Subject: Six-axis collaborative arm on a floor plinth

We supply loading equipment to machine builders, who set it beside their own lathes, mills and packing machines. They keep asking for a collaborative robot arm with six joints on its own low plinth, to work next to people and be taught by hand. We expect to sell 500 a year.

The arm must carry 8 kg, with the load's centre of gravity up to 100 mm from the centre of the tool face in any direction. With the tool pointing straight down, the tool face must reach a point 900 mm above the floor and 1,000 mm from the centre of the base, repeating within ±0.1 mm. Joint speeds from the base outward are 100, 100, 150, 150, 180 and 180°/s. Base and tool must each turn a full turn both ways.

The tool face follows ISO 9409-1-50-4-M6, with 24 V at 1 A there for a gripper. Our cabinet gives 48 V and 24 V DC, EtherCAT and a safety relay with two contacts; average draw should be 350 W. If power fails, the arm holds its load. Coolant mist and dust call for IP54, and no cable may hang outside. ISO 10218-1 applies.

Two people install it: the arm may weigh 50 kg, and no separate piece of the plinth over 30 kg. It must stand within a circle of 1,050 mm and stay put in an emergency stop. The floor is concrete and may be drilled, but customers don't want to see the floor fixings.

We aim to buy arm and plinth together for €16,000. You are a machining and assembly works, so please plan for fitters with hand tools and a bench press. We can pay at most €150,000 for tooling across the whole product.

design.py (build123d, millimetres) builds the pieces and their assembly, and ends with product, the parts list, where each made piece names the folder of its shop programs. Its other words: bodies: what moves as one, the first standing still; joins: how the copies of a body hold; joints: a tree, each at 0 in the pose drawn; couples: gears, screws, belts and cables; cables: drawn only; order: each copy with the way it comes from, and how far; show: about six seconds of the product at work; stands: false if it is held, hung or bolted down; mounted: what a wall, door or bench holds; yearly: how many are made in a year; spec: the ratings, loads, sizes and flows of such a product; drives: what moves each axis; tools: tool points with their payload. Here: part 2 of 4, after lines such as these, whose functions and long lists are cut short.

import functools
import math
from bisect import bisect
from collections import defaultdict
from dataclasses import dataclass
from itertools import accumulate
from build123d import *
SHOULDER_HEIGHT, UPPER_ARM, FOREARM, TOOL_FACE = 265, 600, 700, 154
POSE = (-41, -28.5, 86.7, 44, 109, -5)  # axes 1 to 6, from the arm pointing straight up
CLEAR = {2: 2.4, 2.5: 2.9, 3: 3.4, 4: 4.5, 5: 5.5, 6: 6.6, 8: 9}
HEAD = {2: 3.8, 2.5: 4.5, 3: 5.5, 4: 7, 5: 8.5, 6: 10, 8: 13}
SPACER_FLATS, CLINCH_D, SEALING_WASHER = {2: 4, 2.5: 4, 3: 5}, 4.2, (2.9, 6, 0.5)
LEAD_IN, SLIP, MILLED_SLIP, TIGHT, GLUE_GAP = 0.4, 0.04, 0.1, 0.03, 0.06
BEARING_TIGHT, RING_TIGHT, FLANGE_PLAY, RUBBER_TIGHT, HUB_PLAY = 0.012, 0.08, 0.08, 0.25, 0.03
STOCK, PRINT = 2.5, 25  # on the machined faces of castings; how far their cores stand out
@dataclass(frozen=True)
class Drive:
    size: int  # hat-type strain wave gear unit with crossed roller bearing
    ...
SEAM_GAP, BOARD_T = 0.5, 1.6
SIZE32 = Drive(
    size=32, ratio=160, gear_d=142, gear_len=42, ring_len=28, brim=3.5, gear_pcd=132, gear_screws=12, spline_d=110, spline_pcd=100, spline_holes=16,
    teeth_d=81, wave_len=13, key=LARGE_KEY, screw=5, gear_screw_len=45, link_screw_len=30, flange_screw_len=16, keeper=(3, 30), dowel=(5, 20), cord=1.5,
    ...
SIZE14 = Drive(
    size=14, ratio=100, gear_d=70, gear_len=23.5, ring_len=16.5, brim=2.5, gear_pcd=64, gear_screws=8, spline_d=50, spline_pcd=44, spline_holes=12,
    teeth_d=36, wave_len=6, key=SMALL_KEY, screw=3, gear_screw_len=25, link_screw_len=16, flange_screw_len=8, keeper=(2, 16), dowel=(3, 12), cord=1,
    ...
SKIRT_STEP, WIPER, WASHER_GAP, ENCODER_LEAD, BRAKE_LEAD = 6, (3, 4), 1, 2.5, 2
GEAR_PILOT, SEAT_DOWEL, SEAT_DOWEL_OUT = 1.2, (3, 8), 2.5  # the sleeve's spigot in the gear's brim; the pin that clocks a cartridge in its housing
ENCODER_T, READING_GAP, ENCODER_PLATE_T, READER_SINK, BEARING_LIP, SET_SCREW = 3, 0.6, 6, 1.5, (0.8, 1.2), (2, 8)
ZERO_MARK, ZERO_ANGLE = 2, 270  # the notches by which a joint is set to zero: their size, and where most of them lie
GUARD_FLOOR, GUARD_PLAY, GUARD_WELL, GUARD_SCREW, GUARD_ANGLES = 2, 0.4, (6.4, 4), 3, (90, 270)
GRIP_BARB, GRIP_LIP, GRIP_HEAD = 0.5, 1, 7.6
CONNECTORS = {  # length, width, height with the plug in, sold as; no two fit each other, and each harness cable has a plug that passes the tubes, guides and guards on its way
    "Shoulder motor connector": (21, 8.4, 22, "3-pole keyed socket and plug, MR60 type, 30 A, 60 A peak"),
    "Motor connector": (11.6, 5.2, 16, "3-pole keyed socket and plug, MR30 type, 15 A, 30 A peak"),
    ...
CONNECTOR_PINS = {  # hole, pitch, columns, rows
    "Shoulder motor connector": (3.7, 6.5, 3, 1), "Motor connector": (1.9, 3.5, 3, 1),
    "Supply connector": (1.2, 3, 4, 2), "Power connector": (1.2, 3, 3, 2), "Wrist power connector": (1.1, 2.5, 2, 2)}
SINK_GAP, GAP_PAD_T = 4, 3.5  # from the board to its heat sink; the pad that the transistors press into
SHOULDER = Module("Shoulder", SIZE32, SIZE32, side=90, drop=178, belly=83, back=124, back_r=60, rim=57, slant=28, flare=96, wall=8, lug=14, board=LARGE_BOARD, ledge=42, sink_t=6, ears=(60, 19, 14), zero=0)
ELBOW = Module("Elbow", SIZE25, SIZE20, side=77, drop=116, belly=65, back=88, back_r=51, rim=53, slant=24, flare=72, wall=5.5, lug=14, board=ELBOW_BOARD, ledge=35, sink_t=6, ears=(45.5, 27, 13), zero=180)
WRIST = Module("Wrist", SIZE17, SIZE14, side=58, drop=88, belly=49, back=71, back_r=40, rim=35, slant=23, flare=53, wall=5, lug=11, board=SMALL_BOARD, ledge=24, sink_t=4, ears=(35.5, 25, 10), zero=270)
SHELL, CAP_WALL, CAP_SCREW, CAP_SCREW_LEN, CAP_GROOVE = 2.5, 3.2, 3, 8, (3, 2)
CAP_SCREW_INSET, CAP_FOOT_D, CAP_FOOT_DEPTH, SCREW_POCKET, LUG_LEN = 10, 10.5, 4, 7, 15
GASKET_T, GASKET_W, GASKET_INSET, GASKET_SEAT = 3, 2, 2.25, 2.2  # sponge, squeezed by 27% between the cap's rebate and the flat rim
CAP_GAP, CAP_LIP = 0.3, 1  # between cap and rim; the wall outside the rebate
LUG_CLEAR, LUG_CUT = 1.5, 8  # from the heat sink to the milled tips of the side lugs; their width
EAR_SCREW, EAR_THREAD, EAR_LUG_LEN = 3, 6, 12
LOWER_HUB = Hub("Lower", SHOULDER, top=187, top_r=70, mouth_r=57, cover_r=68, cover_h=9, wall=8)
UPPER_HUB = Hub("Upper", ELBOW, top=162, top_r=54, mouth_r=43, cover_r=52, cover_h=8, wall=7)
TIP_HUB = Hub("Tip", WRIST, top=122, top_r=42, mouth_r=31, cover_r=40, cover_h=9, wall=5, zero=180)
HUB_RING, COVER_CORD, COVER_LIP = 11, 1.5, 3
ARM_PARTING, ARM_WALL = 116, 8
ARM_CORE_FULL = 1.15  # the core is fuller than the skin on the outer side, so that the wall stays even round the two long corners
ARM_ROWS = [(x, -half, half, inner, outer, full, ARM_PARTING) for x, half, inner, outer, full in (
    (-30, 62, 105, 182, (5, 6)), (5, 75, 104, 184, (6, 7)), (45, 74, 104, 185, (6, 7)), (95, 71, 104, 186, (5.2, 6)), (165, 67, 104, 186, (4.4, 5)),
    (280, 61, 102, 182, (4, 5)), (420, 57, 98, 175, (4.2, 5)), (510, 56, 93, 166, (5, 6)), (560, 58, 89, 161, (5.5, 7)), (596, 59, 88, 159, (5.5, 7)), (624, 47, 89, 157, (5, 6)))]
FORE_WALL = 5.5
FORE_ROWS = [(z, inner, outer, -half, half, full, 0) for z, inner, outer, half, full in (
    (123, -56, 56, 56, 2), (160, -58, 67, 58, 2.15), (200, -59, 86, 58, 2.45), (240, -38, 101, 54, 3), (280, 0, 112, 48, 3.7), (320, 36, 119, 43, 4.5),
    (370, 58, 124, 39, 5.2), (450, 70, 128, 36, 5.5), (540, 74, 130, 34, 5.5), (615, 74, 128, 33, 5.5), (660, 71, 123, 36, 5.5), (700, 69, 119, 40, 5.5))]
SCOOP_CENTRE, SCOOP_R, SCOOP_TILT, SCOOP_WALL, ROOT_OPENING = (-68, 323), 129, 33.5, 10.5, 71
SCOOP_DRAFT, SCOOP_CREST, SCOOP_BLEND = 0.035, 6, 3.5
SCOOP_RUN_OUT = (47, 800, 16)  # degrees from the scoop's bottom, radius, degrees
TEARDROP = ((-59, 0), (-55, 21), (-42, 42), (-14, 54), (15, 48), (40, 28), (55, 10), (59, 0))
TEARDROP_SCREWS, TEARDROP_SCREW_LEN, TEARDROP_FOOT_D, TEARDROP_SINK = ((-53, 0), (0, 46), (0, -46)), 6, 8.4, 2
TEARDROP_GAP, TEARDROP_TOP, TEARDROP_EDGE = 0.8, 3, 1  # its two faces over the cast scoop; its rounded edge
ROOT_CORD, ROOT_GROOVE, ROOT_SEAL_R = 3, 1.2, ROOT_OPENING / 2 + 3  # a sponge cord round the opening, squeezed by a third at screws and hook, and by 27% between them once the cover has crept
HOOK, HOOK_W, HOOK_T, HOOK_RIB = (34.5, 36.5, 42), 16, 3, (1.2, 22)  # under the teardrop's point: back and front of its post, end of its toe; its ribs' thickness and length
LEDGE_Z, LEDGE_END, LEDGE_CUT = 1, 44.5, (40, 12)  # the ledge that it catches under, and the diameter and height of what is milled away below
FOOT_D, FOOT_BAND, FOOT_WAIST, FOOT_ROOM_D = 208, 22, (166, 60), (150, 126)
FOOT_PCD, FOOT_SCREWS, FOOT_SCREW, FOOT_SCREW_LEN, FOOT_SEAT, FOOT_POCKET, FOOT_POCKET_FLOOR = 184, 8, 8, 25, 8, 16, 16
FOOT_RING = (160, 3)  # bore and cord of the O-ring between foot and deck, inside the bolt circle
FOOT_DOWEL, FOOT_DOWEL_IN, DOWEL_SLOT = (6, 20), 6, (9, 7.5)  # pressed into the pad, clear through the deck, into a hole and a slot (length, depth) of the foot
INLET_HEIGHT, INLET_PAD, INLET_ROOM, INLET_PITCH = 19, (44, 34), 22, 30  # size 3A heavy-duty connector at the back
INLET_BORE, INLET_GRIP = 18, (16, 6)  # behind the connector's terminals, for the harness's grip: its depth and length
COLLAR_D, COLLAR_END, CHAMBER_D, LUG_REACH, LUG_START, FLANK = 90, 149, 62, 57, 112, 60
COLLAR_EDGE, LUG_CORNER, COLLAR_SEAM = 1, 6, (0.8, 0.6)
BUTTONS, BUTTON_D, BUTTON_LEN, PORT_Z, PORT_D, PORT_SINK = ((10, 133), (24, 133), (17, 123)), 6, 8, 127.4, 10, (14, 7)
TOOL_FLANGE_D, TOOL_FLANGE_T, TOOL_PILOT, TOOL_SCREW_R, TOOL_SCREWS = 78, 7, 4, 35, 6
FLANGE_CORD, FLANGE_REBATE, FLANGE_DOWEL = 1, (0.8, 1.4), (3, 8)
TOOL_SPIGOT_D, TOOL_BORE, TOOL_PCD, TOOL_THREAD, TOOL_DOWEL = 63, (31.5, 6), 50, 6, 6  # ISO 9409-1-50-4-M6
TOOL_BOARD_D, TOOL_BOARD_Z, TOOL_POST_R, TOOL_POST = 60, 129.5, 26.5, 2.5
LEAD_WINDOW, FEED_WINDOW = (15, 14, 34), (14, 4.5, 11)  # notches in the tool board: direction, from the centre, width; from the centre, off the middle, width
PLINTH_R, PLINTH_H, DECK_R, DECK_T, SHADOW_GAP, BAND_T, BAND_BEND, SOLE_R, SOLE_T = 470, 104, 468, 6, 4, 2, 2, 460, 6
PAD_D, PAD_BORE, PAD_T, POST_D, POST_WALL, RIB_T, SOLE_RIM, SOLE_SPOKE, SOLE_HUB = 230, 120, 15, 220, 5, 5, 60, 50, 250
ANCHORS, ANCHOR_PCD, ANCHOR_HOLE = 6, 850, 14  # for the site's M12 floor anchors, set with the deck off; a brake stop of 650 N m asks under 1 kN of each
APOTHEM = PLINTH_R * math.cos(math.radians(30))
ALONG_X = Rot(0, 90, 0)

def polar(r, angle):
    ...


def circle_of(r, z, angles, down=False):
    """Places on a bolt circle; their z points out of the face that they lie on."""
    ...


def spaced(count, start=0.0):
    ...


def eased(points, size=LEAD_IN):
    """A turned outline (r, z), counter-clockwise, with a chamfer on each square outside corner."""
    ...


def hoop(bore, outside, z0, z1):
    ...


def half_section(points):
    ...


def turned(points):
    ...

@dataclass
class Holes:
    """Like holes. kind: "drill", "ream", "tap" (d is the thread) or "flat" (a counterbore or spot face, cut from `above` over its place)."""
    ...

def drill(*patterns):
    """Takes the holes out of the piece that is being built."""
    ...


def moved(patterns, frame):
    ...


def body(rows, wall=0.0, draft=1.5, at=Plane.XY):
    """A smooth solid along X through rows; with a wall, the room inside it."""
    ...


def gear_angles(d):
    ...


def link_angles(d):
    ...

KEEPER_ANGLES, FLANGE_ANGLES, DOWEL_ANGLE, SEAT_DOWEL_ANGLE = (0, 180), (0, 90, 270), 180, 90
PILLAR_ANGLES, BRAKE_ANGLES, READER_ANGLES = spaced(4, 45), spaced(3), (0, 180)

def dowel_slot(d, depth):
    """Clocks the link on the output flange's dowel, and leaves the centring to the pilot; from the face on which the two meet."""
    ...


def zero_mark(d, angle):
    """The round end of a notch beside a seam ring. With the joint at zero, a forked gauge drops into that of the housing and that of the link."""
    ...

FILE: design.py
def reader_holes(d):
    return [Holes(circle_of(d.reader_d / 2 - 2.5, d.z_reader, READER_ANGLES, True), "tap", 2, 5)]


def make_encoder_reader(d):
    """Reads the ring from its face, and the disc from a raised head."""
    with BuildPart() as reader:
        revolve(half_section(hoop(d.tube_bearing[2] + 1, d.reader_d - SLIP, d.z_reader, d.z_reader + BOARD_T)), Axis.Z)
        with Locations(*reader_holes(d)[0].places):
            Cylinder(2, 5, align=(Align.CENTER, Align.CENTER, Align.MAX))
        with Locations((0, -d.ring_d / 2 - 2.5, d.z_reader)):
            Box(7, 3.5, d.z_shaft_end - READING_GAP - d.z_reader, align=(Align.CENTER, Align.CENTER, Align.MIN))
        drill(*reader_holes(d))
    return reader.part


def side_by_side(harness, k):
    """How far the power cable (0) and the bus cable (1) lie off the tube's axis."""
    return 0.52 * (harness[1], -harness[0])[k] if len(harness) > 1 else 0


def make_cable_grip(hole, wall, harness, snaps=True):
    """A slit bushing that is closed round the threaded cables and pushed home by its head: it keeps twist and pull away from the plugs. In a heat sink its barb snaps behind the plate."""
    r, end, head = (hole + RUBBER_TIGHT) / 2, -wall - 2, GRIP_HEAD if snaps else GRIP_LIP
    barb, lip = [(hole / 2 + GRIP_BARB, -wall - 0.4), (hole / 2 + GRIP_BARB, -wall)] * snaps, hole / 2 + GRIP_LIP
    with BuildPart() as grommet:
        revolve(half_section([(0, end), (r - 0.4, end), *barb, (r, -wall), (r, 0), (lip, 0), (lip, head), (0, head)]), Axis.Z)
        with BuildSketch():
            for k, size in enumerate(harness):
                with Locations((0, side_by_side(harness, k))):
                    Circle(size / 2)
            with Locations((0, side_by_side(harness, len(harness) - 1))):
                Rectangle(0.3, 2 * r, align=(Align.CENTER, Align.MIN))
        extrude(amount=head - end, both=True, mode=Mode.SUBTRACT)
    return grommet.part


# ================================================================ Standard parts
def make_screw(d, length):
    """ISO 4762."""
    with BuildPart() as screw:
        revolve(half_section([(0, -length), (0.38 * d, -length), (d / 2, 0.12 * d - length), (d / 2, 0), (HEAD[d] / 2, 0), (HEAD[d] / 2, 0.9 * d), (HEAD[d] / 2 - 0.08 * d, d), (0, d)]), Axis.Z)
        with BuildSketch(Plane.XY.offset(d)):
            RegularPolygon(0.4 * d, 6, major_radius=False)
        extrude(amount=-0.55 * d, mode=Mode.SUBTRACT)
    return screw.part


def make_set_screw(d, length):
    """ISO 4026."""
    with BuildPart() as screw:
        revolve(half_section([(0, -length), (0.38 * d, -length), (d / 2, 0.12 * d - length), (d / 2, 0), (0, 0)]), Axis.Z)
        with BuildSketch():
            RegularPolygon(0.225 * d, 6, major_radius=False)
        extrude(amount=-d, mode=Mode.SUBTRACT)
    return screw.part


def make_clinch_standoff(m):
    return turned(hoop(m.board.post[0], CLINCH_D, 0, m.sink_t + SINK_GAP))


def make_spacer(d, length, stud):
    """A hexagon spacer with a stud below and a thread above."""
    with BuildPart() as spacer:
        with BuildSketch():
            RegularPolygon(SPACER_FLATS[d] / 2, 6, major_radius=False)
        extrude(amount=length)
        Cylinder(d / 2, stud, align=(Align.CENTER, Align.CENTER, Align.MAX))
        drill(Holes([Pos(0, 0, length)], "drill", d, 7))
    return spacer.part


def make_sealing_washer():
    return turned(hoop(*SEALING_WASHER[:2], 0, SEALING_WASHER[2]))


def make_dowel(d, length):
    return turned(eased(hoop(0, d, 0, length), 0.1 * d))


def make_parallel_key(width, length):
    with BuildPart() as key:
        with BuildSketch():
            SlotOverall(length, width)
        extrude(amount=width)
    return key.part


def make_o_ring(bore, cord):
    with BuildPart() as ring:
        Torus((bore + cord) / 2, cord / 2)
    return ring.part


def make_connector(name):
    length, width, height, _ = CONNECTORS[name]
    with BuildPart() as connector:
        Box(length, width, 0.65 * height, align=(Align.CENTER, Align.CENTER, Align.MIN))
        Box(length - 1.2, width - 0.8, height, align=(Align.CENTER, Align.CENTER, Align.MIN))
        with Locations((0, width / 2 - 0.5, 0)):
            Box(2.4, 1, height, align=(Align.CENTER, Align.CENTER, Align.MIN))
    return connector.part


def make_inlet():
    """Size 3A bulkhead housing with its insert and latch."""
    with BuildPart() as inlet:
        with BuildSketch():
            RectangleRounded(40, 28, 4)
        extrude(amount=3)
        with BuildSketch():
            RectangleRounded(23, 26, 3)
        extrude(amount=24)
        with Locations((0, 14, 14)):
            Box(20, 3, 14)
        with BuildSketch(Plane.XY.offset(24)):
            RectangleRounded(19, 21, 2)
        extrude(amount=-8, mode=Mode.SUBTRACT)
        with Locations((0, 0, 16)), GridLocations(5, 5, 3, 4):
            Cylinder(0.8, 6, align=(Align.CENTER, Align.CENTER, Align.MIN))
        drill(Holes(circle_of(INLET_PITCH / 2, 3, (0, 180)), "drill", CLEAR[3], 3))
    return inlet.part


def make_button():
    return turned([(0, -BUTTON_LEN), (BUTTON_D / 2 - 0.3, -BUTTON_LEN), (BUTTON_D / 2 + 0.02, 1 - BUTTON_LEN), (BUTTON_D / 2 + 0.02, 0), (4.2, 0), (4.2, 0.6), (3.6, 1.2), (2.6, 1.2), (2.6, 1.8), (1.8, 2.2), (0, 2.2)])


def make_tool_port():
    """An eight-pole M8 socket."""
    with BuildPart() as port:
        revolve(half_section([(0, -12), (PORT_D / 2 - 0.3, -12), (PORT_D / 2 + 0.02, -11), (PORT_D / 2 + 0.02, 0), (5.5, 0), (5.5, 6.5), (4, 6.5), (4, 2), (2.8, 2), (2.8, 6), (0, 6)]), Axis.Z)
        drill(Holes(circle_of(1.9, 6, spaced(7)) + [Pos(0, 0, 6)], "drill", 0.7, 3))
    return port.part


# ================================================================ Modules
def cross_frame(m):
    return Pos(m.cross_seat, 0, 0) * ALONG_X * Rot(0, 0, 90)


def roll_frame(m):
    return Pos(0, 0, -m.roll_seat) * Rot(180, 0, 0)


def board_frame(m):
    return Plane((m.board_x, 0, 0), x_dir=(0, 1, 0), z_dir=(1, 0, 0)).location


def rim_plane(m):
    return Plane((-m.rim, 0, 0), x_dir=(0, -1, 0), z_dir=(-math.cos(math.radians(m.slant)), 0, math.sin(math.radians(m.slant))))


def girth(m, x):
    """The barrel's radius: fullest at the centre, drawn in toward the mouth and the cap."""
    return m.belly - (m.belly - m.cross.barrel_d / 2) * (x / m.side) ** 2 if x > 0 else m.belly - (m.belly - m.back_r) * (-x / m.back) ** 2.5


@functools.cache
def barrel(m, wall, start, end):
    xs = [-m.back - 10 + (m.back + m.side + 20) * k / 20 for k in range(21)]
    points = [(x, girth(m, x) - wall * math.hypot(1, girth(m, x + 0.5) - girth(m, x - 0.5))) for x in xs]
    with BuildPart() as part:
        with BuildSketch():
            with BuildLine():
                Spline(points)
                Polyline(points[-1], (xs[-1], 0), (xs[0], 0), points[0])
            make_face()
            with Locations(((start + end) / 2, 0)):
                Rectangle(end - start, 4 * m.belly, mode=Mode.INTERSECT)
        revolve(axis=Axis.X)
    return part.part


@functools.cache
def neck(m):
    """The roll barrel, lofted round its axis through ribs that rise straight and flare into the underside of the cross barrel."""
    r, foot = m.roll.barrel_d / 2, -m.drop - 2 * STOCK

    def rib(angle):
        c, s = polar(1, angle)
        along = (m.side - 3 + m.flare) / 2 + (m.side - 3 - m.flare) / 2 * c
        reach = (abs(c / along) ** 2.7 + abs(s / (0.985 * m.belly)) ** 2.7) ** (-1 / 2.7)
        under = lambda at: -math.sqrt((girth(m, at * c) - 0.1) ** 2 - (at * s) ** 2)
        slope = (under(reach + 0.01) - under(reach - 0.01)) / 0.02
        point = lambda at, z: Vector(at * c, at * s, z)
        start, knee, end = point(r, foot), point(r, under(reach) - slope * (reach - r)), point(reach, under(reach))
        return Wire([Edge.make_bezier(start, knee, knee, end), *Wire.make_polygon([end, point(15, 10), point(15, foot), start], close=False).edges()])

    half = Solid.make_loft([rib(7.5 * k) for k in range(25)])
    return half.fuse(half.mirror(Plane.XZ))


def cap_screws(m):
    """The feet of the cap's four screws; z looks to the cap, x away from the barrel's axis."""
    places = []
    for angle in spaced(4):
        (c, s), x = polar(1, angle), -m.rim
        for _ in range(5):
            r = girth(m, x) - CAP_SCREW_INSET + min(s, 0)
            x = -m.rim + r * s * math.tan(math.radians(m.slant))
        places.append(Plane((round(x + CAP_FOOT_DEPTH), round(r) * c, round(r) * s), x_dir=(0, c, s), z_dir=(-1, 0, 0)).location)
    return places


def radial_slot(place, width, z0, z1, taper=0.0):
    """A slot that starts round at a screw and runs outward."""
    with BuildPart() as slot:
        with BuildSketch(Plane(place).offset(z0)):
            SlotCenterPoint((12, 0), (0, 0), width)
        extrude(amount=z1 - z0, taper=taper)
    return slot.part


def seat_outline(d):
    """What is bored for a drive: the pilot of gear and sleeve flange, the seat, and the way for the sleeve."""
    pilot, way = d.gear_d / 2, d.sleeve_d / 2 + 0.5
    return [(0, -d.collar), (way, -d.collar), (way, 0), (pilot, 0), (pilot, d.mouth - LEAD_IN), (pilot + LEAD_IN, d.mouth), (d.barrel_d / 2 + 3, d.mouth), (d.barrel_d / 2 + 3, d.mouth + 10), (0, d.mouth + 10)]


def seat_holes(d):
    return [Holes(circle_of(d.gear_pcd / 2, 0, gear_angles(d)), "tap", d.screw, d.gear_screw_len - d.z_ring + 1, blind=True),
            Holes(circle_of(d.gear_pcd / 2, 0, [SEAT_DOWEL_ANGLE]), "ream", SEAT_DOWEL[0] - TIGHT, SEAT_DOWEL[1] - SEAT_DOWEL_OUT, blind=True)]


def lug_holes(m):
    return [Holes(cap_screws(m), "flat", CAP_FOOT_D + 0.5, 0, above=2 * CAP_FOOT_DEPTH), Holes(cap_screws(m), "tap", CAP_SCREW, CAP_SCREW_LEN - SHELL + 1, blind=True)]


def lug_tips(m):
    """The side lugs that stand near the heat sink's edges: the middle of what is milled off each, on the level of its screw's foot."""
    near = [place for place in cap_screws(m)[::2] if abs(place.position.Y) - m.lug / 2 < m.board.half + 2 * LUG_CLEAR]
    return [place * Pos(m.board.half + LUG_CLEAR - LUG_CUT / 2 - abs(place.position.Y), 0, 0) for place in near]


def ear_screws(m):
    """Where the heat sink's ears lie on their lugs, in the board's frame; z looks to the cap, x away from the barrel's axis."""
    radius, angle, _ = m.ears
    return [Pos(*polar(radius, a), m.z_ledge) * Rot(0, 0, a) * Rot(180, 0, 0) for a in (angle, 180 - angle, 180 + angle, -angle)]


def ledge_holes(m):
    return moved([Holes(ear_screws(m), "flat", m.ears[2] + 2, 0, above=m.sink_t + 2), Holes(ear_screws(m), "tap", EAR_SCREW, EAR_THREAD + 1, blind=True)], board_frame(m))


@functools.cache
def housing_room(m):
    """The cored inside, with the collars of the two seats and the lugs of cap and heat sink standing in it"""
    with BuildPart() as room:
        add(barrel(m, m.wall, -m.back - 8, m.cross_seat - m.cross.collar))
        revolve(half_section(hoop(0, m.roll.barrel_d - 2 * m.wall, -m.roll_seat + m.roll.collar, 0)), Axis.Z)
        add(cross_frame(m) * turned(hoop(0, m.cross.barrel_d, -m.cross.collar, 20)), mode=Mode.SUBTRACT)
        for d, frame in ((m.cross, cross_frame(m)), (m.roll, roll_frame(m))):
            way, pilot = d.sleeve_d / 2 + 0.5 - STOCK, d.gear_d / 2 - STOCK
            add(frame * turned([(0, -d.collar - 1), (way, -d.collar - 1), (way, STOCK), (pilot, STOCK), (pilot, d.mouth + PRINT + 5), (0, d.mouth + PRINT + 5)]))
        add([radial_slot(place, m.lug, CAP_FOOT_DEPTH - LUG_LEN, 16) for place in cap_screws(m)], mode=Mode.SUBTRACT)
        add([radial_slot(board_frame(m) * place, m.ears[2], -EAR_LUG_LEN, STOCK) for place in ear_screws(m)], mode=Mode.SUBTRACT)
    return room.part


@functools.cache
def housing_skin(m):
    with BuildPart() as skin:
        add(barrel(m, 0, -m.back, m.side + 2 * STOCK))
        add(neck(m))
    return skin.part


def make_housing(m):
    """One casting for two drives at right angles."""
    with BuildPart() as housing:
        add(housing_skin(m))
        split(bisect_by=rim_plane(m), keep=Keep.BOTTOM)
        add(housing_room(m), mode=Mode.SUBTRACT)
        for d, frame, zero in ((m.cross, cross_frame(m), m.zero), (m.roll, roll_frame(m), ZERO_ANGLE)):
            add(frame * turned(seat_outline(d)), mode=Mode.SUBTRACT)
            add(radial_slot(frame * zero_mark(d, zero), ZERO_MARK, d.mouth - ZERO_MARK, d.mouth), mode=Mode.SUBTRACT)
            drill(*moved(seat_holes(d), frame))
        drill(*lug_holes(m), *ledge_holes(m))
        for place in lug_tips(m):
            with BuildSketch(Plane(place)):
                SlotCenterToCenter(LUG_CUT, LUG_CUT, rotation=90)
            extrude(amount=LUG_LEN - 2, both=True, mode=Mode.SUBTRACT)
    return housing.part


def cap_pockets(m):
    """The screws' holes, wells and notches."""
    well = turned([(0, 0), (CLEAR[CAP_SCREW] / 2, 0), (CLEAR[CAP_SCREW] / 2 + 0.05, SHELL), (SCREW_POCKET / 2 - 0.4, SHELL), (SCREW_POCKET / 2 - 0.1, 14), (0, 14)])
    notches = [radial_slot(place, SCREW_POCKET, SHELL, m.back + place.position.X + 2, taper=-0.7).split(rim_plane(m).offset(GASKET_SEAT + 2)) for place in cap_screws(m)]
    return [place * well for place in cap_screws(m)] + notches


@functools.cache
def cap_skin(m):
    """The barrel's end, with a rounded edge and a sunk panel inside a groove."""
    panel, (width, depth) = 0.8 * m.back_r, CAP_GROOVE
    with BuildPart() as skin:
        add(barrel(m, 0, -m.back, 10))
        fillet(skin.edges().sort_by(Axis.X)[0], 4)
        add(Pos(-m.back, 0, 0) * ALONG_X * turned([(0, 0), (panel + 1, 0), (panel, depth), (panel - width + 1.5, depth), (panel - width + 1, 1), (0, 1)]), mode=Mode.SUBTRACT)
    return skin.part


def cap_hollow(m):
    """With the gasket's rebate round its edge."""
    with BuildPart() as hollow:
        add(barrel(m, CAP_WALL, CAP_WALL + 0.5 - m.back, 12))
        add([radial_slot(place, CAP_FOOT_D, 0, m.back + place.position.X, taper=-0.7) for place in cap_screws(m)], mode=Mode.SUBTRACT)
        add(barrel(m, CAP_LIP, -m.back, 12).split(rim_plane(m).offset(GASKET_SEAT), Keep.BOTTOM))
    return hollow.part


def cap_feet(m):
    return [place * turned([(0, 0), (CAP_FOOT_D / 2 - 0.25, 0), (CAP_FOOT_D / 2 - 0.1, 11), (0, 11)]) for place in cap_screws(m)]


def make_cap(m):
    with BuildPart() as cap:
        add(cap_skin(m))
        add(cap_hollow(m), mode=Mode.SUBTRACT)
        split(bisect_by=rim_plane(m).offset(CAP_GAP), keep=Keep.TOP)
        add(cap_feet(m))
        add(cap_pockets(m), mode=Mode.SUBTRACT)
    return cap.part


def gasket_line(m, offset=0.0):
    """The middle of the gasket, or a line beside it, on its seat in the cap."""
    plane, points = rim_plane(m).offset(GASKET_SEAT), []
    for angle in spaced(24):
        (c, s), x = polar(1, angle), -m.rim
        for _ in range(8):
            r = girth(m, x) - GASKET_INSET * math.hypot(1, girth(m, x + 0.5) - girth(m, x - 0.5))
            x = plane.origin.X + (r * s - plane.origin.Z) * math.tan(math.radians(m.slant))
        points.append(plane.to_local_coords(Vector(x, r * c, r * s)))
    outward = [(a - b).normalized().cross(Vector(0, 0, 1)) for a, b in zip(points[-1:] + points, points[1:] + points[:1])]
    points = [tuple(point + way * offset)[:2] for point, way in zip(points, outward)]
    return Wire([Edge.make_three_point_arc(points[k - 2], points[k - 1], points[k]) for k in range(0, len(points), 2)])


def make_gasket(m):
    """EPDM sponge, glued into the cap's rebate; it bears on the flat rim wherever the cast skin lies, and the cap's feet stop its squeeze"""
    with BuildPart() as gasket:
        extrude(Face(gasket_line(m, GASKET_W / 2), [gasket_line(m, -GASKET_W / 2)]), amount=GASKET_T, dir=(0, 0, 1))
    return gasket.part


def board_posts(board):
    return [polar(board.post[1], a) for a in PILLAR_ANGLES]


def connector_pins(name):
    _, pitch, columns, rows = CONNECTOR_PINS[name]
    return [(pitch * (column - (columns - 1) / 2), pitch * (row - (rows - 1) / 2)) for row in range(rows) for column in range(columns)]


def board_outline(m):
    """Of a board and its heat sink: the cables of the roll drive pass the notch."""
    board = m.board
    with BuildSketch() as outline:
        Circle(board.radius)
        Rectangle(2 * board.half, 2 * board.half, mode=Mode.INTERSECT)
        with Locations((0, -board.notch[1] - 20)):
            RectangleRounded(2 * board.notch[0], 40, 3, mode=Mode.SUBTRACT)
    return outline.sketch


def make_drive_board(m):
    """Drives the two axes of a module; all its sockets face the cap, and the grip of the cross axis goes in through its centre"""
    with BuildPart() as laminate:
        with BuildSketch():
            add(board_outline(m))
            Circle(m.board.grip_holes[0] / 2 + GRIP_LIP + 0.3, mode=Mode.SUBTRACT)
            with Locations(*board_posts(m.board)):
                Circle(m.board.post[0] / 2 + 0.1, mode=Mode.SUBTRACT)
            for _, name, x, y, turn, _ in m.board.sockets:
                if name in CONNECTOR_PINS:
                    with Locations(Pos(x, y) * Rot(0, 0, turn)), Locations(*connector_pins(name)):
                        Circle(CONNECTOR_PINS[name][0] / 2, mode=Mode.SUBTRACT)
        extrude(amount=BOARD_T)
    return laminate.part


def heat_sink_blank(m):
    """The plugs of the cross axis pass its centre hole; the cables of the roll axis are laid into their hole from the notch."""
    (radius, _, width), (centre, hole) = m.ears, m.board.grip_holes
    eye = hole / 2 + m.sink_t / 2 + 0.7
    with BuildSketch() as blank:
        add(board_outline(m))
        Circle(centre / 2, mode=Mode.SUBTRACT)
        for place in ear_screws(m):
            x, y, _ = place.position
            SlotCenterPoint((x * (1 - 10 / radius), y * (1 - 10 / radius)), (x, y), width)
        with Locations(m.board.grip):
            Circle(eye)
            with Locations((-eye, 0)):
                Rectangle(2 * eye + 2, eye, align=(Align.MIN, Align.MIN))
            Circle(hole / 2, mode=Mode.SUBTRACT)
            Rectangle(hole + m.sink_t, max(hole / 2, 3), rotation=225, align=(Align.MIN, Align.CENTER), mode=Mode.SUBTRACT)
    return Pos(0, 0, m.z_ledge - m.sink_t) * blank.sketch


def heat_sink_holes(m):
    return [Holes([Pos(place.position) for place in ear_screws(m)], "drill", CLEAR[EAR_SCREW], m.sink_t), Holes([Pos(x, y, m.z_ledge) for x, y in board_posts(m.board)], "drill", CLINCH_D, m.sink_t)]


def make_heat_sink(m):
    """Carries the board, and leads its heat into the housing through four ears set in thermal paste: 15 W at the shoulder make under 20 K"""
    with BuildPart() as sink:
        extrude(heat_sink_blank(m), amount=m.sink_t, dir=(0, 0, 1))
        drill(*heat_sink_holes(m))
    return sink.part


def make_gap_pad(m):
    """Soft filler between a power stage and the heat sink"""
    with BuildPart() as pad:
        Box(*m.board.bridge[1:], GAP_PAD_T, align=(Align.CENTER, Align.CENTER, Align.MAX))
    return pad.part


# ================================================================ Links
def socket_steps(d):
    """The bores by which a link sits on a drive, as (diameter, z of the floor): seam ring's seat, skirt, pilot"""
    return [(d.barrel_d - 7, d.z_skirt + SKIRT_STEP), (d.barrel_d - 15, d.z_face), (d.spigot[0], d.z_floor)]


def screw_seat_d(d):
    return d.spline_pcd + HEAD[d.screw] + 1.5


def socket_outline(d):
    (ring, z_ring), (skirt, z_face), (pilot, _) = [(size / 2, z) for size, z in socket_steps(d)]
    seat, z_seat, far = screw_seat_d(d) / 2, d.z_seat, d.barrel_d / 2 + 1.5
    return [(0, d.z_skirt - 10), (far, d.z_skirt - 10), (far, d.z_skirt), (ring + LEAD_IN, d.z_skirt), (ring, d.z_skirt + LEAD_IN), (ring, z_ring), (skirt, z_ring), (skirt, z_face),
            (pilot + LEAD_IN, z_face), (pilot, z_face + LEAD_IN), (pilot, z_seat), (seat, z_seat), (seat, d.z_floor + 0.1), (0, d.z_floor + 0.1)]


def socket_core(d):
    """The same as cast, with the core's print."""
    skirt, pilot = (d.barrel_d - 15) / 2 - STOCK, d.spigot[0] / 2 - STOCK
    return [(0, d.z_skirt - PRINT - 2), (skirt - 1, d.z_skirt - PRINT), (skirt, d.z_skirt - STOCK), (skirt - 0.6, d.z_face - STOCK), (pilot, d.z_face - STOCK), (pilot - 0.4, d.z_floor + 1), (0, d.z_floor + 1)]


def socket_holes(d):
    return [Holes(circle_of(d.spline_pcd / 2, d.z_face, link_angles(d), True), "drill", CLEAR[d.screw], d.web),
            Holes(circle_of(d.guard_r, d.z_face, GUARD_ANGLES, True), "tap", GUARD_SCREW, d.web)]


def link_zero_mark(d, frame, angle=ZERO_ANGLE):
    return radial_slot(frame * zero_mark(d, angle), ZERO_MARK, d.z_skirt, d.z_skirt + ZERO_MARK)


def cut_socket(d, frame, zero=ZERO_ANGLE):
    add([frame * turned(socket_outline(d)), link_zero_mark(d, frame, zero), frame * dowel_slot(d, d.slot_depth)], mode=Mode.SUBTRACT)
    drill(*moved(socket_holes(d), frame))


def hub_radius(h, z):
    """Nearly straight from the seam ring, then drawn in to the cover."""
    r, widest = h.drive.barrel_d / 2, ARM_PARTING if h is not TIP_HUB else h.foot
    swell = 0.02 * (widest - h.foot)
    return r + 0.02 * (z - h.foot) if z <= widest else r + swell - (r + swell - h.top_r) * (0.35 + 0.65 * (t := (z - widest) / (h.top - widest))) * t


@functools.cache
def hub_skin(h):
    foot, top, widest = h.foot - STOCK, h.top + STOCK, ARM_PARTING if h is not TIP_HUB else h.foot
    point = lambda z: (hub_radius(h, z), z)
    with BuildPart() as hub:
        with BuildSketch(Plane.XZ):
            with BuildLine():
                Spline([point(widest + (top - widest) * k / 4) for k in range(5)])
                Polyline(point(top), (0, top), (0, foot), point(foot), point(widest))
            make_face()
        revolve(axis=Axis.Z)
    return hub.part


def hub_room(h):
    """Inside a hub, with the prints through its socket and its mouth"""
    floor, roof, mouth = h.seat + h.drive.z_floor, h.top - HUB_RING, h.mouth_r - STOCK
    with BuildPart() as room:
        add(Pos(0, 0, h.seat) * turned(socket_core(h.drive)))
        revolve(half_section([(0, floor), (hub_radius(h, floor) - h.wall, floor), (hub_radius(h, roof) - h.wall, roof), (mouth, roof), (mouth - 1.2, h.top + PRINT), (0, h.top + PRINT + 2)]), Axis.Z)
    return room.part


def hub_walls(h):
    """The socket's skirt and the cover's ring, which stand in the beam's hollow."""
    return [turned(hoop(0, h.drive.barrel_d - 2, h.foot - 10, h.seat + h.drive.z_floor + 1)), turned(hoop(0, 2 * h.top_r - 1, h.top - HUB_RING - 1, h.top + 10))]


def mouth_steps(h):
    """(diameter, z of the floor) of the O-ring's rebate and of the mouth."""
    return [(2 * h.mouth_r + 2, h.top - 2), (2 * h.mouth_r, h.top - HUB_RING)]


def mouth_holes(h):
    return [Holes(cover_screws(h, h.top), "tap", CAP_SCREW, CAP_SCREW_LEN - SHELL + 1, blind=True)]


def cut_hub(h, frame):
    (rebate, z_rebate), (mouth, z_mouth) = mouth_steps(h)
    cut_socket(h.drive, frame * Pos(0, 0, h.seat), h.zero)
    add(frame * turned([(0, z_mouth - 0.1), (mouth / 2, z_mouth - 0.1), (mouth / 2, z_rebate), (rebate / 2, z_rebate), (rebate / 2, h.top), (h.top_r + 1.5, h.top),
                        (h.top_r + 1.5, h.top + 10), (0, h.top + 10)]), mode=Mode.SUBTRACT)
    drill(*moved(mouth_holes(h), frame))


ARM_HUBS = ((LOWER_HUB, Pos(0, 0, 0)), (UPPER_HUB, Pos(UPPER_ARM, 0, 0)))

@functools.cache
def upper_arm_skin():
    with BuildPart() as skin:
        add(body(ARM_ROWS, draft=3))
        add([frame * hub_skin(h) for h, frame in ARM_HUBS])
    return skin.part


@functools.cache
def upper_arm_room():
    rows = [(*sizes, (ARM_CORE_FULL * outer, inner), widest) for *sizes, (outer, inner), widest in ARM_ROWS[2:-2]]
    with BuildPart() as room:
        add(body(rows, ARM_WALL, draft=3))
        add([frame * wall for h, frame in ARM_HUBS for wall in hub_walls(h)], mode=Mode.SUBTRACT)
        add([frame * hub_room(h) for h, frame in ARM_HUBS])
    return room.part


def make_upper_arm():
    """A hollow tapered beam between two hubs."""
    with BuildPart() as arm:
        add(upper_arm_skin())
        add(upper_arm_room(), mode=Mode.SUBTRACT)
        for h, frame in ARM_HUBS:
            cut_hub(h, frame)
    return arm.part


FORE_PLANE = Plane((0, 0, 0), x_dir=(0, 0, 1), z_dir=(0, 1, 0))
ROOT_FRAME, TIP_FRAME = Pos(0, 0, ELBOW.roll_seat), Pos(0, 0, FOREARM) * ALONG_X
SCOOP_FRAME = Pos(SCOOP_CENTRE[0], 0, SCOOP_CENTRE[1]) * Rot(0, -SCOOP_TILT, 0) * Pos(0, 0, -SCOOP_R)


def crown(y):
    """How far the scoop falls away to each side: the casting's draft, rounded over the middle."""
    return SCOOP_DRAFT * (math.hypot(y, SCOOP_CREST) - SCOOP_CREST)


@functools.cache
def scoop(offset=0.0):
    """The hollow at the forearm's root, slightly crowned across, which runs out into the beam; offset goes into the metal."""
    half, (turn, radius, sweep_angle) = 66, SCOOP_RUN_OUT
    with BuildLine(Plane.XZ) as path:
        CenterArc((0, SCOOP_R), SCOOP_R, -135, 45 + turn)
        x, z = polar(SCOOP_R - radius, turn - 90)
        CenterArc((x, z + SCOOP_R), radius, turn - 90, sweep_angle)
    track = Wire(path.line.edges())
    start = track @ 0
    with BuildPart() as part:
        with BuildSketch(Plane(start, x_dir=start - Vector(0, 0, SCOOP_R), z_dir=track % 0)):
            with BuildLine():
                floor = Spline([(offset + crown(y), y) for y in range(-half, half + 1, 6)])
                Polyline(floor @ 1, (-90, half), (-90, -half), floor @ 0)
            make_face()
        sweep(path=track)
    return part.part


def teardrop_screws():
    depth = lambda u, v: SCOOP_R - math.sqrt((SCOOP_R + crown(v)) ** 2 - u * u)
    return [Pos(u, v, round(depth(u, v) - TEARDROP_SINK, 1)) for u, v in TEARDROP_SCREWS]


def scoop_holes():
    return moved([Holes(teardrop_screws(), "flat", TEARDROP_FOOT_D + 1.6, 0, above=6), Holes(teardrop_screws(), "tap", CAP_SCREW, TEARDROP_SCREW_LEN - 1.2, blind=True)], SCOOP_FRAME)


def root_seal_points(count):
    """The middle of the cord, round axis 4 on the scoop."""
    ring = [polar(ROOT_SEAL_R, a) for a in spaced(count)]
    return [Vector(x, y, SCOOP_CENTRE[1] - math.sqrt((SCOOP_R + crown(y) + ROOT_GROOVE - ROOT_CORD / 2) ** 2 - (x - SCOOP_CENTRE[0]) ** 2)) for x, y in ring]


@functools.cache
def make_root_seal():
    """The cord, and the shape of its milled groove"""
    way = Edge.make_spline(root_seal_points(24), periodic=True).trim(0, 0.5)
    with BuildPart() as cord:
        with BuildSketch(Plane(way @ 0, x_dir=Vector(SCOOP_CENTRE[0], 0, SCOOP_CENTRE[1]) - way @ 0, z_dir=way % 0)):
            Circle(ROOT_CORD / 2)
        sweep(path=way, is_frenet=True)
        mirror(about=Plane.XZ)
    return cord.part


@functools.cache
def forearm_skin():
    with BuildPart() as skin:
        add(body(FORE_ROWS, at=FORE_PLANE))
        add(SCOOP_FRAME * scoop(), mode=Mode.SUBTRACT)
        fillet(Shell(skin.faces().filter_by(GeomType.REVOLUTION)).edges().filter_by(lambda edge: abs(edge.center().Y) > 1), SCOOP_BLEND)
        add(TIP_FRAME * hub_skin(TIP_HUB))
    return skin.part


def root_opening():
    """Under the teardrop: the way to the screws of axis 4."""
    return turned([(0, 170), (ROOT_OPENING / 2, 170), (ROOT_OPENING / 2, 275), (0, 277)])


@functools.cache
def forearm_room():
    d = ELBOW.roll
    with BuildPart() as room:
        add(body([*FORE_ROWS[:-1], (FOREARM - 20, *FORE_ROWS[-2][1:])], FORE_WALL, at=FORE_PLANE))
        split(bisect_by=Plane.XY.offset(ELBOW.roll_seat + d.z_floor))
        add([SCOOP_FRAME * scoop(SCOOP_WALL), *[TIP_FRAME * wall for wall in hub_walls(TIP_HUB)]], mode=Mode.SUBTRACT)
        add([ROOT_FRAME * turned(socket_core(d)), root_opening(), TIP_FRAME * hub_room(TIP_HUB)])
    return room.part


def make_forearm():
    """Leaves the elbow on axis 4, sweeps to one side and holds the wrist from there."""
    with BuildPart() as arm:
        add(forearm_skin())
        add(forearm_room(), mode=Mode.SUBTRACT)
        cut_socket(ELBOW.roll, ROOT_FRAME)
        cut_hub(TIP_HUB, TIP_FRAME)
        drill(*scoop_holes())
        add(make_root_seal(), mode=Mode.SUBTRACT)
        with Locations(SCOOP_FRAME * Pos(LEDGE_END - LEDGE_CUT[0] / 2, 0, LEDGE_Z)):
            Cylinder(LEDGE_CUT[0] / 2, LEDGE_CUT[1], align=(Align.CENTER, Align.CENTER, Align.MAX), mode=Mode.SUBTRACT)
    return arm.part


def cover_screws(h, z=0.0):
    return [Pos(*polar(h.screw_r, a), z) * Rot(0, 0, a) for a in (90, 270)]


def cover_pockets(h):
    return [tool for place in cover_screws(h) for tool in (place * turned(hoop(0, CLEAR[CAP_SCREW], 0, SHELL + 1)), radial_slot(place, SCREW_POCKET - 0.4, SHELL, h.cover_h + 1, taper=-1.5))]


@functools.cache
def cover_skin(h):
    with BuildPart() as skin:
        Cone(h.cover_r, h.cover_r - 1.2, h.cover_h, align=(Align.CENTER, Align.CENTER, Align.MIN))
        fillet(skin.edges().sort_by(Axis.Z)[-1], 3.5)
    return skin.part


def cover_lip(h):
    lip, roof = h.mouth_r - 0.2, h.cover_h - SHELL
    return turned([(lip - 1.4, -COVER_LIP), (lip - 0.4, -COVER_LIP), (lip, 0.6 - COVER_LIP), (lip, 0), (lip + 0.15, roof), (lip - 1.6, roof)])


def cover_hollow(h):
    roof = h.cover_h - SHELL
    with BuildPart() as hollow:
        revolve(half_section([(0, 0), (h.cover_r - 2.2, 0), (h.cover_r - 2.9, roof - 1), (h.cover_r - 3.9, roof), (0, roof)]), Axis.Z)
        for place in cover_screws(h):
            with BuildSketch(Plane(place)), Locations((4, 0)):
                Rectangle(18.6, CAP_FOOT_D)
            extrude(amount=roof, taper=-1.5, mode=Mode.SUBTRACT)
    return hollow.part


def make_cover(h):
    """Closes a hub; its lip centres it and squeezes the O-ring in the hub's rebate."""
    with BuildPart() as cover:
        add(cover_skin(h))
        add(cover_hollow(h), mode=Mode.SUBTRACT)
        add(cover_lip(h))
        add(cover_pockets(h), mode=Mode.SUBTRACT)
    return cover.part


@functools.cache
def teardrop_prism():
    with BuildPart() as prism:
        with BuildSketch(Plane.XY.offset(-10)):
            with BuildLine():
                Spline([*TEARDROP, *[(u, -v) for u, v in TEARDROP[-2:0:-1]]], periodic=True)
            make_face()
        extrude(amount=35, dir=(0, 0, 1))
    return prism.part


@functools.cache
def teardrop_skin():
    with BuildPart() as skin:
        add(teardrop_prism())
        add(scoop(-TEARDROP_TOP), mode=Mode.SUBTRACT)
        fillet(skin.faces().sort_by(Axis.Z)[-1].edges(), TEARDROP_EDGE)
    return skin.part


def teardrop_pockets():
    well = turned([(0, 0), (CLEAR[CAP_SCREW] / 2, 0), (CLEAR[CAP_SCREW] / 2, 2), (2.95, 2), (3.1, 10), (0, 10)])
    return [place * well for place in teardrop_screws()]


def teardrop_feet():
    return [place * turned([(0, 0), (TEARDROP_FOOT_D / 2 - 0.8, 0), (TEARDROP_FOOT_D / 2 - 0.1, 0.7), (TEARDROP_FOOT_D / 2, 6), (0, 6)]) for place in teardrop_screws()]


def hook_throat(width, high, length):
    """The room over the hook's toe, which opens toward the teardrop's point."""
    with BuildPart() as throat:
        with BuildSketch(Plane.YZ.offset(HOOK[1])), Locations((0, LEDGE_Z)):
            Rectangle(width, high, align=(Align.CENTER, Align.MIN))
        extrude(amount=length, taper=-1)
    return throat.part


@functools.cache
def teardrop_hook():
    """Takes the seal's push on the pointed side, about 15 N; two ribs back its post"""
    (back, _, end), (thick, long), low = HOOK, HOOK_RIB, LEDGE_Z - HOOK_T
    with BuildPart() as hook:
        with BuildSketch(Plane.XY.offset(low)):
            with Locations((back, 0)):
                Rectangle(end - back, HOOK_W, align=(Align.MIN, Align.CENTER))
                with GridLocations(0, HOOK_W - thick, 1, 2):
                    Rectangle(long, thick, align=(Align.MAX, Align.CENTER))
        extrude(amount=12, taper=-0.7)
        split(bisect_by=Plane((back, 0, low), z_dir=(HOOK_T + 1, 0, long)))
        add([hook_throat(2 * HOOK_W, 12, 10), scoop(-TEARDROP_GAP - 1)], mode=Mode.SUBTRACT)
    return hook.part


def make_root_cover():
    """The teardrop in the forearm's scoop, on three feet and a hook."""
    with BuildPart() as cover:
        add(teardrop_skin())
        add(scoop(-TEARDROP_GAP), mode=Mode.INTERSECT)
        add([*[foot - scoop(-TEARDROP_GAP - 1) for foot in teardrop_feet()], teardrop_hook()])
        add(teardrop_pockets(), mode=Mode.SUBTRACT)
    return cover.part


# ================================================================ Base foot
FOOT_FRAME = Pos(0, 0, SHOULDER_HEIGHT - SHOULDER.roll_seat) * Rot(180, 0, 0)
FOOT_TOP, FOOT_ROOF = (SHOULDER_HEIGHT - SHOULDER.roll_seat - z for z in (SIZE32.z_skirt, SIZE32.z_floor))
FOOT_ANGLES, FOOT_DOWEL_ANGLES = spaced(FOOT_SCREWS, 180 / FOOT_SCREWS), (0, 180)
INLET_FRAME = Plane((0, FOOT_D / 2, INLET_HEIGHT), x_dir=(-1, 0, 0), z_dir=(0, 1, 0)).location


def foot_holes():
    """From above, from below, and from the back."""
    return ([Holes(circle_of(FOOT_PCD / 2, FOOT_POCKET_FLOOR, FOOT_ANGLES), "flat", HEAD[FOOT_SCREW] + 1, FOOT_POCKET_FLOOR - FOOT_SEAT)],
            [Holes(circle_of(FOOT_PCD / 2, 0, FOOT_ANGLES, True), "drill", CLEAR[FOOT_SCREW], FOOT_SEAT),
             Holes(circle_of(FOOT_PCD / 2, 0, FOOT_DOWEL_ANGLES[:1], True), "ream", FOOT_DOWEL[0] + TIGHT, DOWEL_SLOT[1], blind=True)],
            moved([Holes([Pos()], "drill", INLET_BORE, 38), Holes([Pos()], "flat", INLET_ROOM, INLET_GRIP[0]), Holes(circle_of(INLET_PITCH / 2, 0, (0, 180)), "tap", 3, 8, blind=True)], INLET_FRAME))


@functools.cache
def foot_skin():
    top, room, roof = SIZE32.barrel_d / 2, *(size / 2 for size in FOOT_ROOM_D)
    with BuildPart() as skin:
        with BuildSketch(Plane.XZ):
            with BuildLine():
                FilletPolyline((FOOT_WAIST[0] / 2, FOOT_WAIST[1]), (FOOT_D / 2 - 0.6, FOOT_BAND), (FOOT_D / 2, -STOCK), radius=15)
                Polyline((FOOT_D / 2, -STOCK), (room, -STOCK), (roof, FOOT_ROOF), (0, FOOT_ROOF), (0, FOOT_TOP + STOCK), (top - 0.2, FOOT_TOP + STOCK))
                RadiusArc((top - 0.2, FOOT_TOP + STOCK), (FOOT_WAIST[0] / 2, FOOT_WAIST[1]), -60)
            make_face()
        revolve(axis=Axis.Z)
        with BuildSketch(Plane.XY.offset(-STOCK)), Locations((0, FOOT_D / 2 - 8)):
            RectangleRounded(INLET_PAD[0] + 2, 16 + 2 * STOCK + 1, 3)
        extrude(amount=INLET_PAD[1] + STOCK, taper=1.5)
        add([radial_slot(Pos(*polar(FOOT_PCD / 2, a), 0) * Rot(0, 0, a), FOOT_POCKET, FOOT_POCKET_FLOOR, FOOT_TOP, taper=-1.5) for a in FOOT_ANGLES], mode=Mode.SUBTRACT)
    return skin.part


def make_base_foot():
    """The slot for the second dowel points at the hole for the first, and leaves their pitch free."""
    with BuildPart() as foot:
        add(foot_skin())
        split(bisect_by=Plane.XY)
        split(bisect_by=Plane(INLET_FRAME), keep=Keep.BOTTOM)
        cut_socket(SIZE32, FOOT_FRAME)
        drill(*[h for side in foot_holes() for h in side])
        bore, cord = FOOT_RING
        revolve(half_section(hoop(bore - 0.3 * cord, bore + 2.3 * cord, 0, 0.8 * cord)), Axis.Z, mode=Mode.SUBTRACT)
        with BuildSketch(), Locations(polar(FOOT_PCD / 2, FOOT_DOWEL_ANGLES[1])):
            SlotOverall(DOWEL_SLOT[0], FOOT_DOWEL[0] + SLIP)
        extrude(amount=DOWEL_SLOT[1], mode=Mode.SUBTRACT)
    return foot.part


# ================================================================ Tool collar and flange
COLLAR_FRAME = Pos(0, 0, WRIST.roll_seat)
COLLAR_START, CHAMBER_FLOOR, RECESS_FLOOR = WRIST.roll_seat + SIZE14.z_skirt, WRIST.roll_seat + SIZE14.z_face + SIZE14.web, COLLAR_END - TOOL_FLANGE_T
TOOL_SCREW_ANGLES, TOOL_POST_ANGLES = spaced(TOOL_SCREWS, 30), spaced(3, 75)
PORT_FRAME = Pos(LUG_REACH, 0, PORT_Z) * ALONG_X


def lug_outline():
    """The lug's corners: its flanks leave the round as tangents."""
    x, y = polar(COLLAR_D / 2, FLANK)
    corner = (COLLAR_D / 2 - LUG_REACH * math.cos(math.radians(FLANK))) / math.sin(math.radians(FLANK))
    return [(x, -y), (LUG_REACH, -corner), (LUG_REACH, corner), (x, y)]


def button_places():
    return [Rot(0, 0, FLANK) * Pos(COLLAR_D / 2, -along, z) * ALONG_X for along, z in BUTTONS]


def collar_holes():
    """From the front, from the rear, into the lug's face, and into its flank."""
    return ([Holes(circle_of(TOOL_SCREW_R, RECESS_FLOOR, TOOL_SCREW_ANGLES), "tap", 3, 7, blind=True),
             Holes([Pos(TOOL_SCREW_R, 0, RECESS_FLOOR)], "ream", FLANGE_DOWEL[0] - TIGHT, FLANGE_DOWEL[1] - 3, blind=True)],
            [*moved(socket_holes(SIZE14), COLLAR_FRAME), Holes(circle_of(TOOL_POST_R, CHAMBER_FLOOR - SIZE14.web, TOOL_POST_ANGLES, True), "tap", TOOL_POST, SIZE14.web)],
            [Holes([PORT_FRAME], "flat", *PORT_SINK), Holes([PORT_FRAME], "ream", PORT_D, LUG_REACH - CHAMBER_D / 2 + 0.5)],
            [Holes(button_places(), "ream", BUTTON_D, COLLAR_D / 2 - 15)])


def collar_bore():
    """From the socket on the drive, through the board's chamber, to the flange's recess"""
    (ring, z_ring), (skirt, z_face), (pilot, _) = [(size / 2, WRIST.roll_seat + z) for size, z in socket_steps(SIZE14)]
    r, recess, chamber = COLLAR_D / 2, TOOL_FLANGE_D / 2 + 0.2, CHAMBER_D / 2
    rebate, z_rebate = chamber + FLANGE_REBATE[0], RECESS_FLOOR - FLANGE_REBATE[1]
    return eased([(r, COLLAR_END), (recess, COLLAR_END), (recess, RECESS_FLOOR), (rebate + 0.2, RECESS_FLOOR), (rebate, RECESS_FLOOR - 0.2), (rebate, z_rebate), (chamber + 0.1, z_rebate),
                  (chamber, z_rebate - 0.2), (chamber, CHAMBER_FLOOR), (pilot, CHAMBER_FLOOR), (pilot, z_face), (skirt, z_face), (skirt, z_ring), (ring, z_ring), (ring, COLLAR_START), (r, COLLAR_START)])[-3:1:-1]


def collar_section():
    with BuildSketch() as outline:
        Circle(COLLAR_D / 2)
        Polygon(*lug_outline(), align=None)
        fillet(outline.vertices().group_by(Axis.X)[-1], LUG_CORNER)
    return outline.sketch


def make_tool_collar():
    """Sits on the drive of axis 6; holds the tool board, three buttons and the tool port."""
    with BuildPart() as collar:
        revolve(half_section([(0, COLLAR_START), (COLLAR_D / 2 - 3, COLLAR_START), (COLLAR_D / 2, COLLAR_START + 3), (COLLAR_D / 2, COLLAR_END), (0, COLLAR_END)]), Axis.Z)
        extrude(Pos(0, 0, LUG_START) * collar_section(), amount=COLLAR_END - LUG_START)
        chamfer(collar.faces().sort_by(Axis.Z)[-1].outer_wire().edges(), COLLAR_EDGE)
        with BuildSketch(Plane.XY.offset(RECESS_FLOOR)):
            add(collar_section())
            offset(amount=-COLLAR_SEAM[1], mode=Mode.SUBTRACT)
        extrude(amount=-COLLAR_SEAM[0], mode=Mode.SUBTRACT)
        revolve(half_section([(0, COLLAR_START), *collar_bore(), (0, COLLAR_END)]), Axis.Z, mode=Mode.SUBTRACT)
        add([link_zero_mark(SIZE14, COLLAR_FRAME), COLLAR_FRAME * dowel_slot(SIZE14, SIZE14.slot_depth)], mode=Mode.SUBTRACT)
        drill(*[h for side in collar_holes() for h in side])
    return collar.part


def tool_flange_outline():
    pilot, rim, spigot, bore = (CHAMBER_D - FLANGE_PLAY) / 2, TOOL_FLANGE_D / 2, (TOOL_SPIGOT_D - SLIP) / 2, TOOL_BORE[0] / 2
    return eased([(0, RECESS_FLOOR - TOOL_PILOT), (pilot, RECESS_FLOOR - TOOL_PILOT), (pilot, RECESS_FLOOR), (rim, RECESS_FLOOR), (rim, COLLAR_END), (spigot, COLLAR_END),
                  (spigot, TOOL_FACE), (bore, TOOL_FACE), (bore, TOOL_FACE - TOOL_BORE[1]), (0, TOOL_FACE - TOOL_BORE[1])])


def tool_flange_holes():
    screws = circle_of(TOOL_SCREW_R, COLLAR_END, TOOL_SCREW_ANGLES)
    return [Holes(screws, "drill", CLEAR[3], TOOL_FLANGE_T), Holes(screws, "flat", HEAD[3] + 0.5, 3.2),
            Holes(circle_of(TOOL_PCD / 2, TOOL_FACE, spaced(4, 45)), "tap", TOOL_THREAD, 10, blind=True),
            Holes(circle_of(TOOL_PCD / 2, TOOL_FACE, [0]), "ream", TOOL_DOWEL, 7, blind=True)]


def flange_dowel_hole():
    """Clocks the flange on the collar"""
    return Holes(circle_of(TOOL_SCREW_R, RECESS_FLOOR, [0], True), "ream", FLANGE_DOWEL[0], 3.6, blind=True)


def make_tool_flange():
    """Tool face to ISO 9409-1-50-4-M6."""
    with BuildPart() as flange:
        revolve(half_section(tool_flange_outline()), Axis.Z)
        drill(*tool_flange_holes(), flange_dowel_hole())
    return flange.part


TOOL_SOCKETS = {  # connector, x, y, turn; all lie on the top side, each with its mouth at a notch
    "arm": ("Tool feed connector", -16.5, -0.5, 180),
    **{key: (name, *tuple((Rot(0, 0, LEAD_WINDOW[0]) * Pos(LEAD_WINDOW[1] - 4.5, across)).position)[:2], LEAD_WINDOW[0] + 90) for key, name, across in (
        ("port", "Port connector", -11), ("button 1", "Button connector", 13.5), ("button 2", "Button connector", -1), ("button 3", "Button connector", 6.3))}}


def make_tool_board():
    """Serves the buttons and the tool port. It is lowered past their leads and the arm's cable, which stand up in its two notches and are plugged in from the front"""
    with BuildPart() as laminate:
        with BuildSketch():
            Circle(TOOL_BOARD_D / 2)
            with Locations(Rot(0, 0, LEAD_WINDOW[0]) * Pos(LEAD_WINDOW[1], 0)):
                RectangleRounded(TOOL_BOARD_D, LEAD_WINDOW[2], 2, align=(Align.MIN, Align.CENTER), mode=Mode.SUBTRACT)
            with Locations((-FEED_WINDOW[0], FEED_WINDOW[1])):
                RectangleRounded(TOOL_BOARD_D, FEED_WINDOW[2], 2, align=(Align.MAX, Align.MIN), mode=Mode.SUBTRACT)
            with Locations(*[polar(TOOL_POST_R, a) for a in TOOL_POST_ANGLES]):
                Circle(TOOL_POST / 2 + 0.1, mode=Mode.SUBTRACT)
        extrude(amount=BOARD_T)
    return laminate.part


# ================================================================ Plinth: a welded steel frame, anchored to the floor, under a loose deck
def deck_holes():
    return [Holes(circle_of(FOOT_PCD / 2, DECK_T, FOOT_ANGLES), "drill", CLEAR[FOOT_SCREW], DECK_T),
            Holes(circle_of(FOOT_PCD / 2, DECK_T, FOOT_DOWEL_ANGLES), "drill", FOOT_DOWEL[0] + 2, DECK_T)]


def make_plinth_deck():
    """Lies on pad and ribs, and is clamped under the foot; it hides the anchors."""
    with BuildPart() as deck:
        with BuildSketch() as outline:
            RegularPolygon(DECK_R, 6)
            fillet(outline.vertices(), 5)
        extrude(amount=DECK_T)
        drill(*deck_holes())
    return deck.part


def pad_holes():
    return [Holes(circle_of(FOOT_PCD / 2, PAD_T, FOOT_ANGLES), "tap", FOOT_SCREW, PAD_T),
            Holes(circle_of(FOOT_PCD / 2, PAD_T, FOOT_DOWEL_ANGLES), "ream", FOOT_DOWEL[0] - TIGHT, PAD_T)]


def make_plinth_pad():
    """Takes the foot's screws and dowels under the deck"""
    with BuildPart() as pad:
        revolve(half_section(hoop(PAD_BORE, PAD_D, 0, PAD_T)), Axis.Z)
        drill(*pad_holes())
    return pad.part


POST_H = PLINTH_H - DECK_T - PAD_T - SOLE_T


def make_plinth_post():
    """Leads the torque of axis 1 from the pad down into the sole"""
    with BuildPart() as post:
        revolve(half_section(hoop(POST_D - 2 * POST_WALL, POST_D, 0, POST_H)), Axis.Z)
    return post.part


def make_plinth_rib():
    """Runs from post and pad to the middle of a side"""
    high, end = POST_H + PAD_T, APOTHEM - BAND_T
    with BuildPart() as rib:
        with BuildSketch():
            Polygon((POST_D / 2, 0), (end, 0), (end, high - SHADOW_GAP - 2), (end - 30, high), (PAD_D / 2, high), (PAD_D / 2, POST_H), (POST_D / 2, POST_H), align=None)
        extrude(amount=RIB_T)
    return rib.part


BAND_H = PLINTH_H - DECK_T - SHADOW_GAP - SOLE_T
BAND_SHORT = BAND_T * math.tan(math.radians(30)) + 0.1


def make_plinth_band():
    """Three of the six sides, folded."""
    corners = [Vector(*polar(PLINTH_R, a)) for a in (0, 60, 120, 180)]
    inner = [Vector(*polar(PLINTH_R - BAND_T / math.cos(math.radians(30)), a)) for a in (0, 60, 120, 180)]
    for end, near in ((0, 1), (3, 2)):
        way = (corners[near] - corners[end]).normalized()
        corners[end], inner[end] = corners[end] + way * BAND_SHORT, inner[end] + way * 0.1
    with BuildPart() as band:
        with BuildSketch():
            with BuildLine():
                FilletPolyline(*corners, radius=BAND_BEND + BAND_T)
                FilletPolyline(*inner, radius=BAND_BEND)
                Line(corners[0], inner[0])
                Line(corners[3], inner[3])
            make_face()
        extrude(amount=BAND_H, dir=(0, 0, 1))
    return band.part


def make_plinth_sole():
    """A hub under the post, six spokes under the ribs, and a rim with an anchor hole at each corner"""
    with BuildPart() as sole:
        with BuildSketch() as outline:
            RegularPolygon(SOLE_R - SOLE_RIM, 6)
            for angle in (30, 90, 150):
                Rectangle(2 * SOLE_R, SOLE_SPOKE, rotation=angle, mode=Mode.SUBTRACT)
            Circle(SOLE_HUB / 2, mode=Mode.SUBTRACT)
            fillet(outline.vertices(), 10)
        windows = extrude(amount=SOLE_T, mode=Mode.PRIVATE)
        with BuildSketch() as outline:
            RegularPolygon(SOLE_R, 6)
            fillet(outline.vertices(), 5)
            Circle(PAD_BORE / 2, mode=Mode.SUBTRACT)
            with PolarLocations(ANCHOR_PCD / 2, ANCHORS):
                Circle(ANCHOR_HOLE / 2, mode=Mode.SUBTRACT)
        extrude(amount=SOLE_T)
        add(windows, mode=Mode.SUBTRACT)
    return sole.part


# ================================================================ Layout: where each copy lies, on which body, how it is joined and when it goes in
BASE = Pos(0, 0, PLINTH_H)
AT_SHOULDER = BASE * Pos(0, 0, SHOULDER_HEIGHT) * Rot(0, 0, POSE[0])
AT_ARM = AT_SHOULDER * Rot(POSE[1], 0, 0) * ALONG_X * Rot(0, 0, 180)
AT_ELBOW = AT_SHOULDER * Rot(POSE[1], 0, 0) * Pos(0, 0, UPPER_ARM) * Rot(180 + POSE[2], 0, 0)
AT_FOREARM = AT_ELBOW * Rot(180, 0, 0) * Rot(0, 0, POSE[3])
AT_WRIST = AT_FOREARM * Pos(0, 0, FOREARM) * Rot(180 + POSE[4], 0, 0)
AT_TOOL = AT_WRIST * Rot(180, 0, 0) * Rot(0, 0, POSE[5])


@dataclass(frozen=True)
class Joint:
    name: str
    drive: Drive
    housing: str  # the body that holds the drive, and the drive's frame on it
    fixed: Location
    link: str  # the body on its output, and the same frame there
    out: Location
    carried: bool  # the housing rides on the link
    sense: int  # the axis' positive way along the drive's z
    speed: int
    torque: tuple  # continuous and peak at the joint: the motor through the gear, within the gear's permitted average and repeated peak torque
    harness: tuple  # diameters of the power and the bus cable in its tube
    loop: tuple  # their slack loop in the link: how it is turned about the drive, half its width
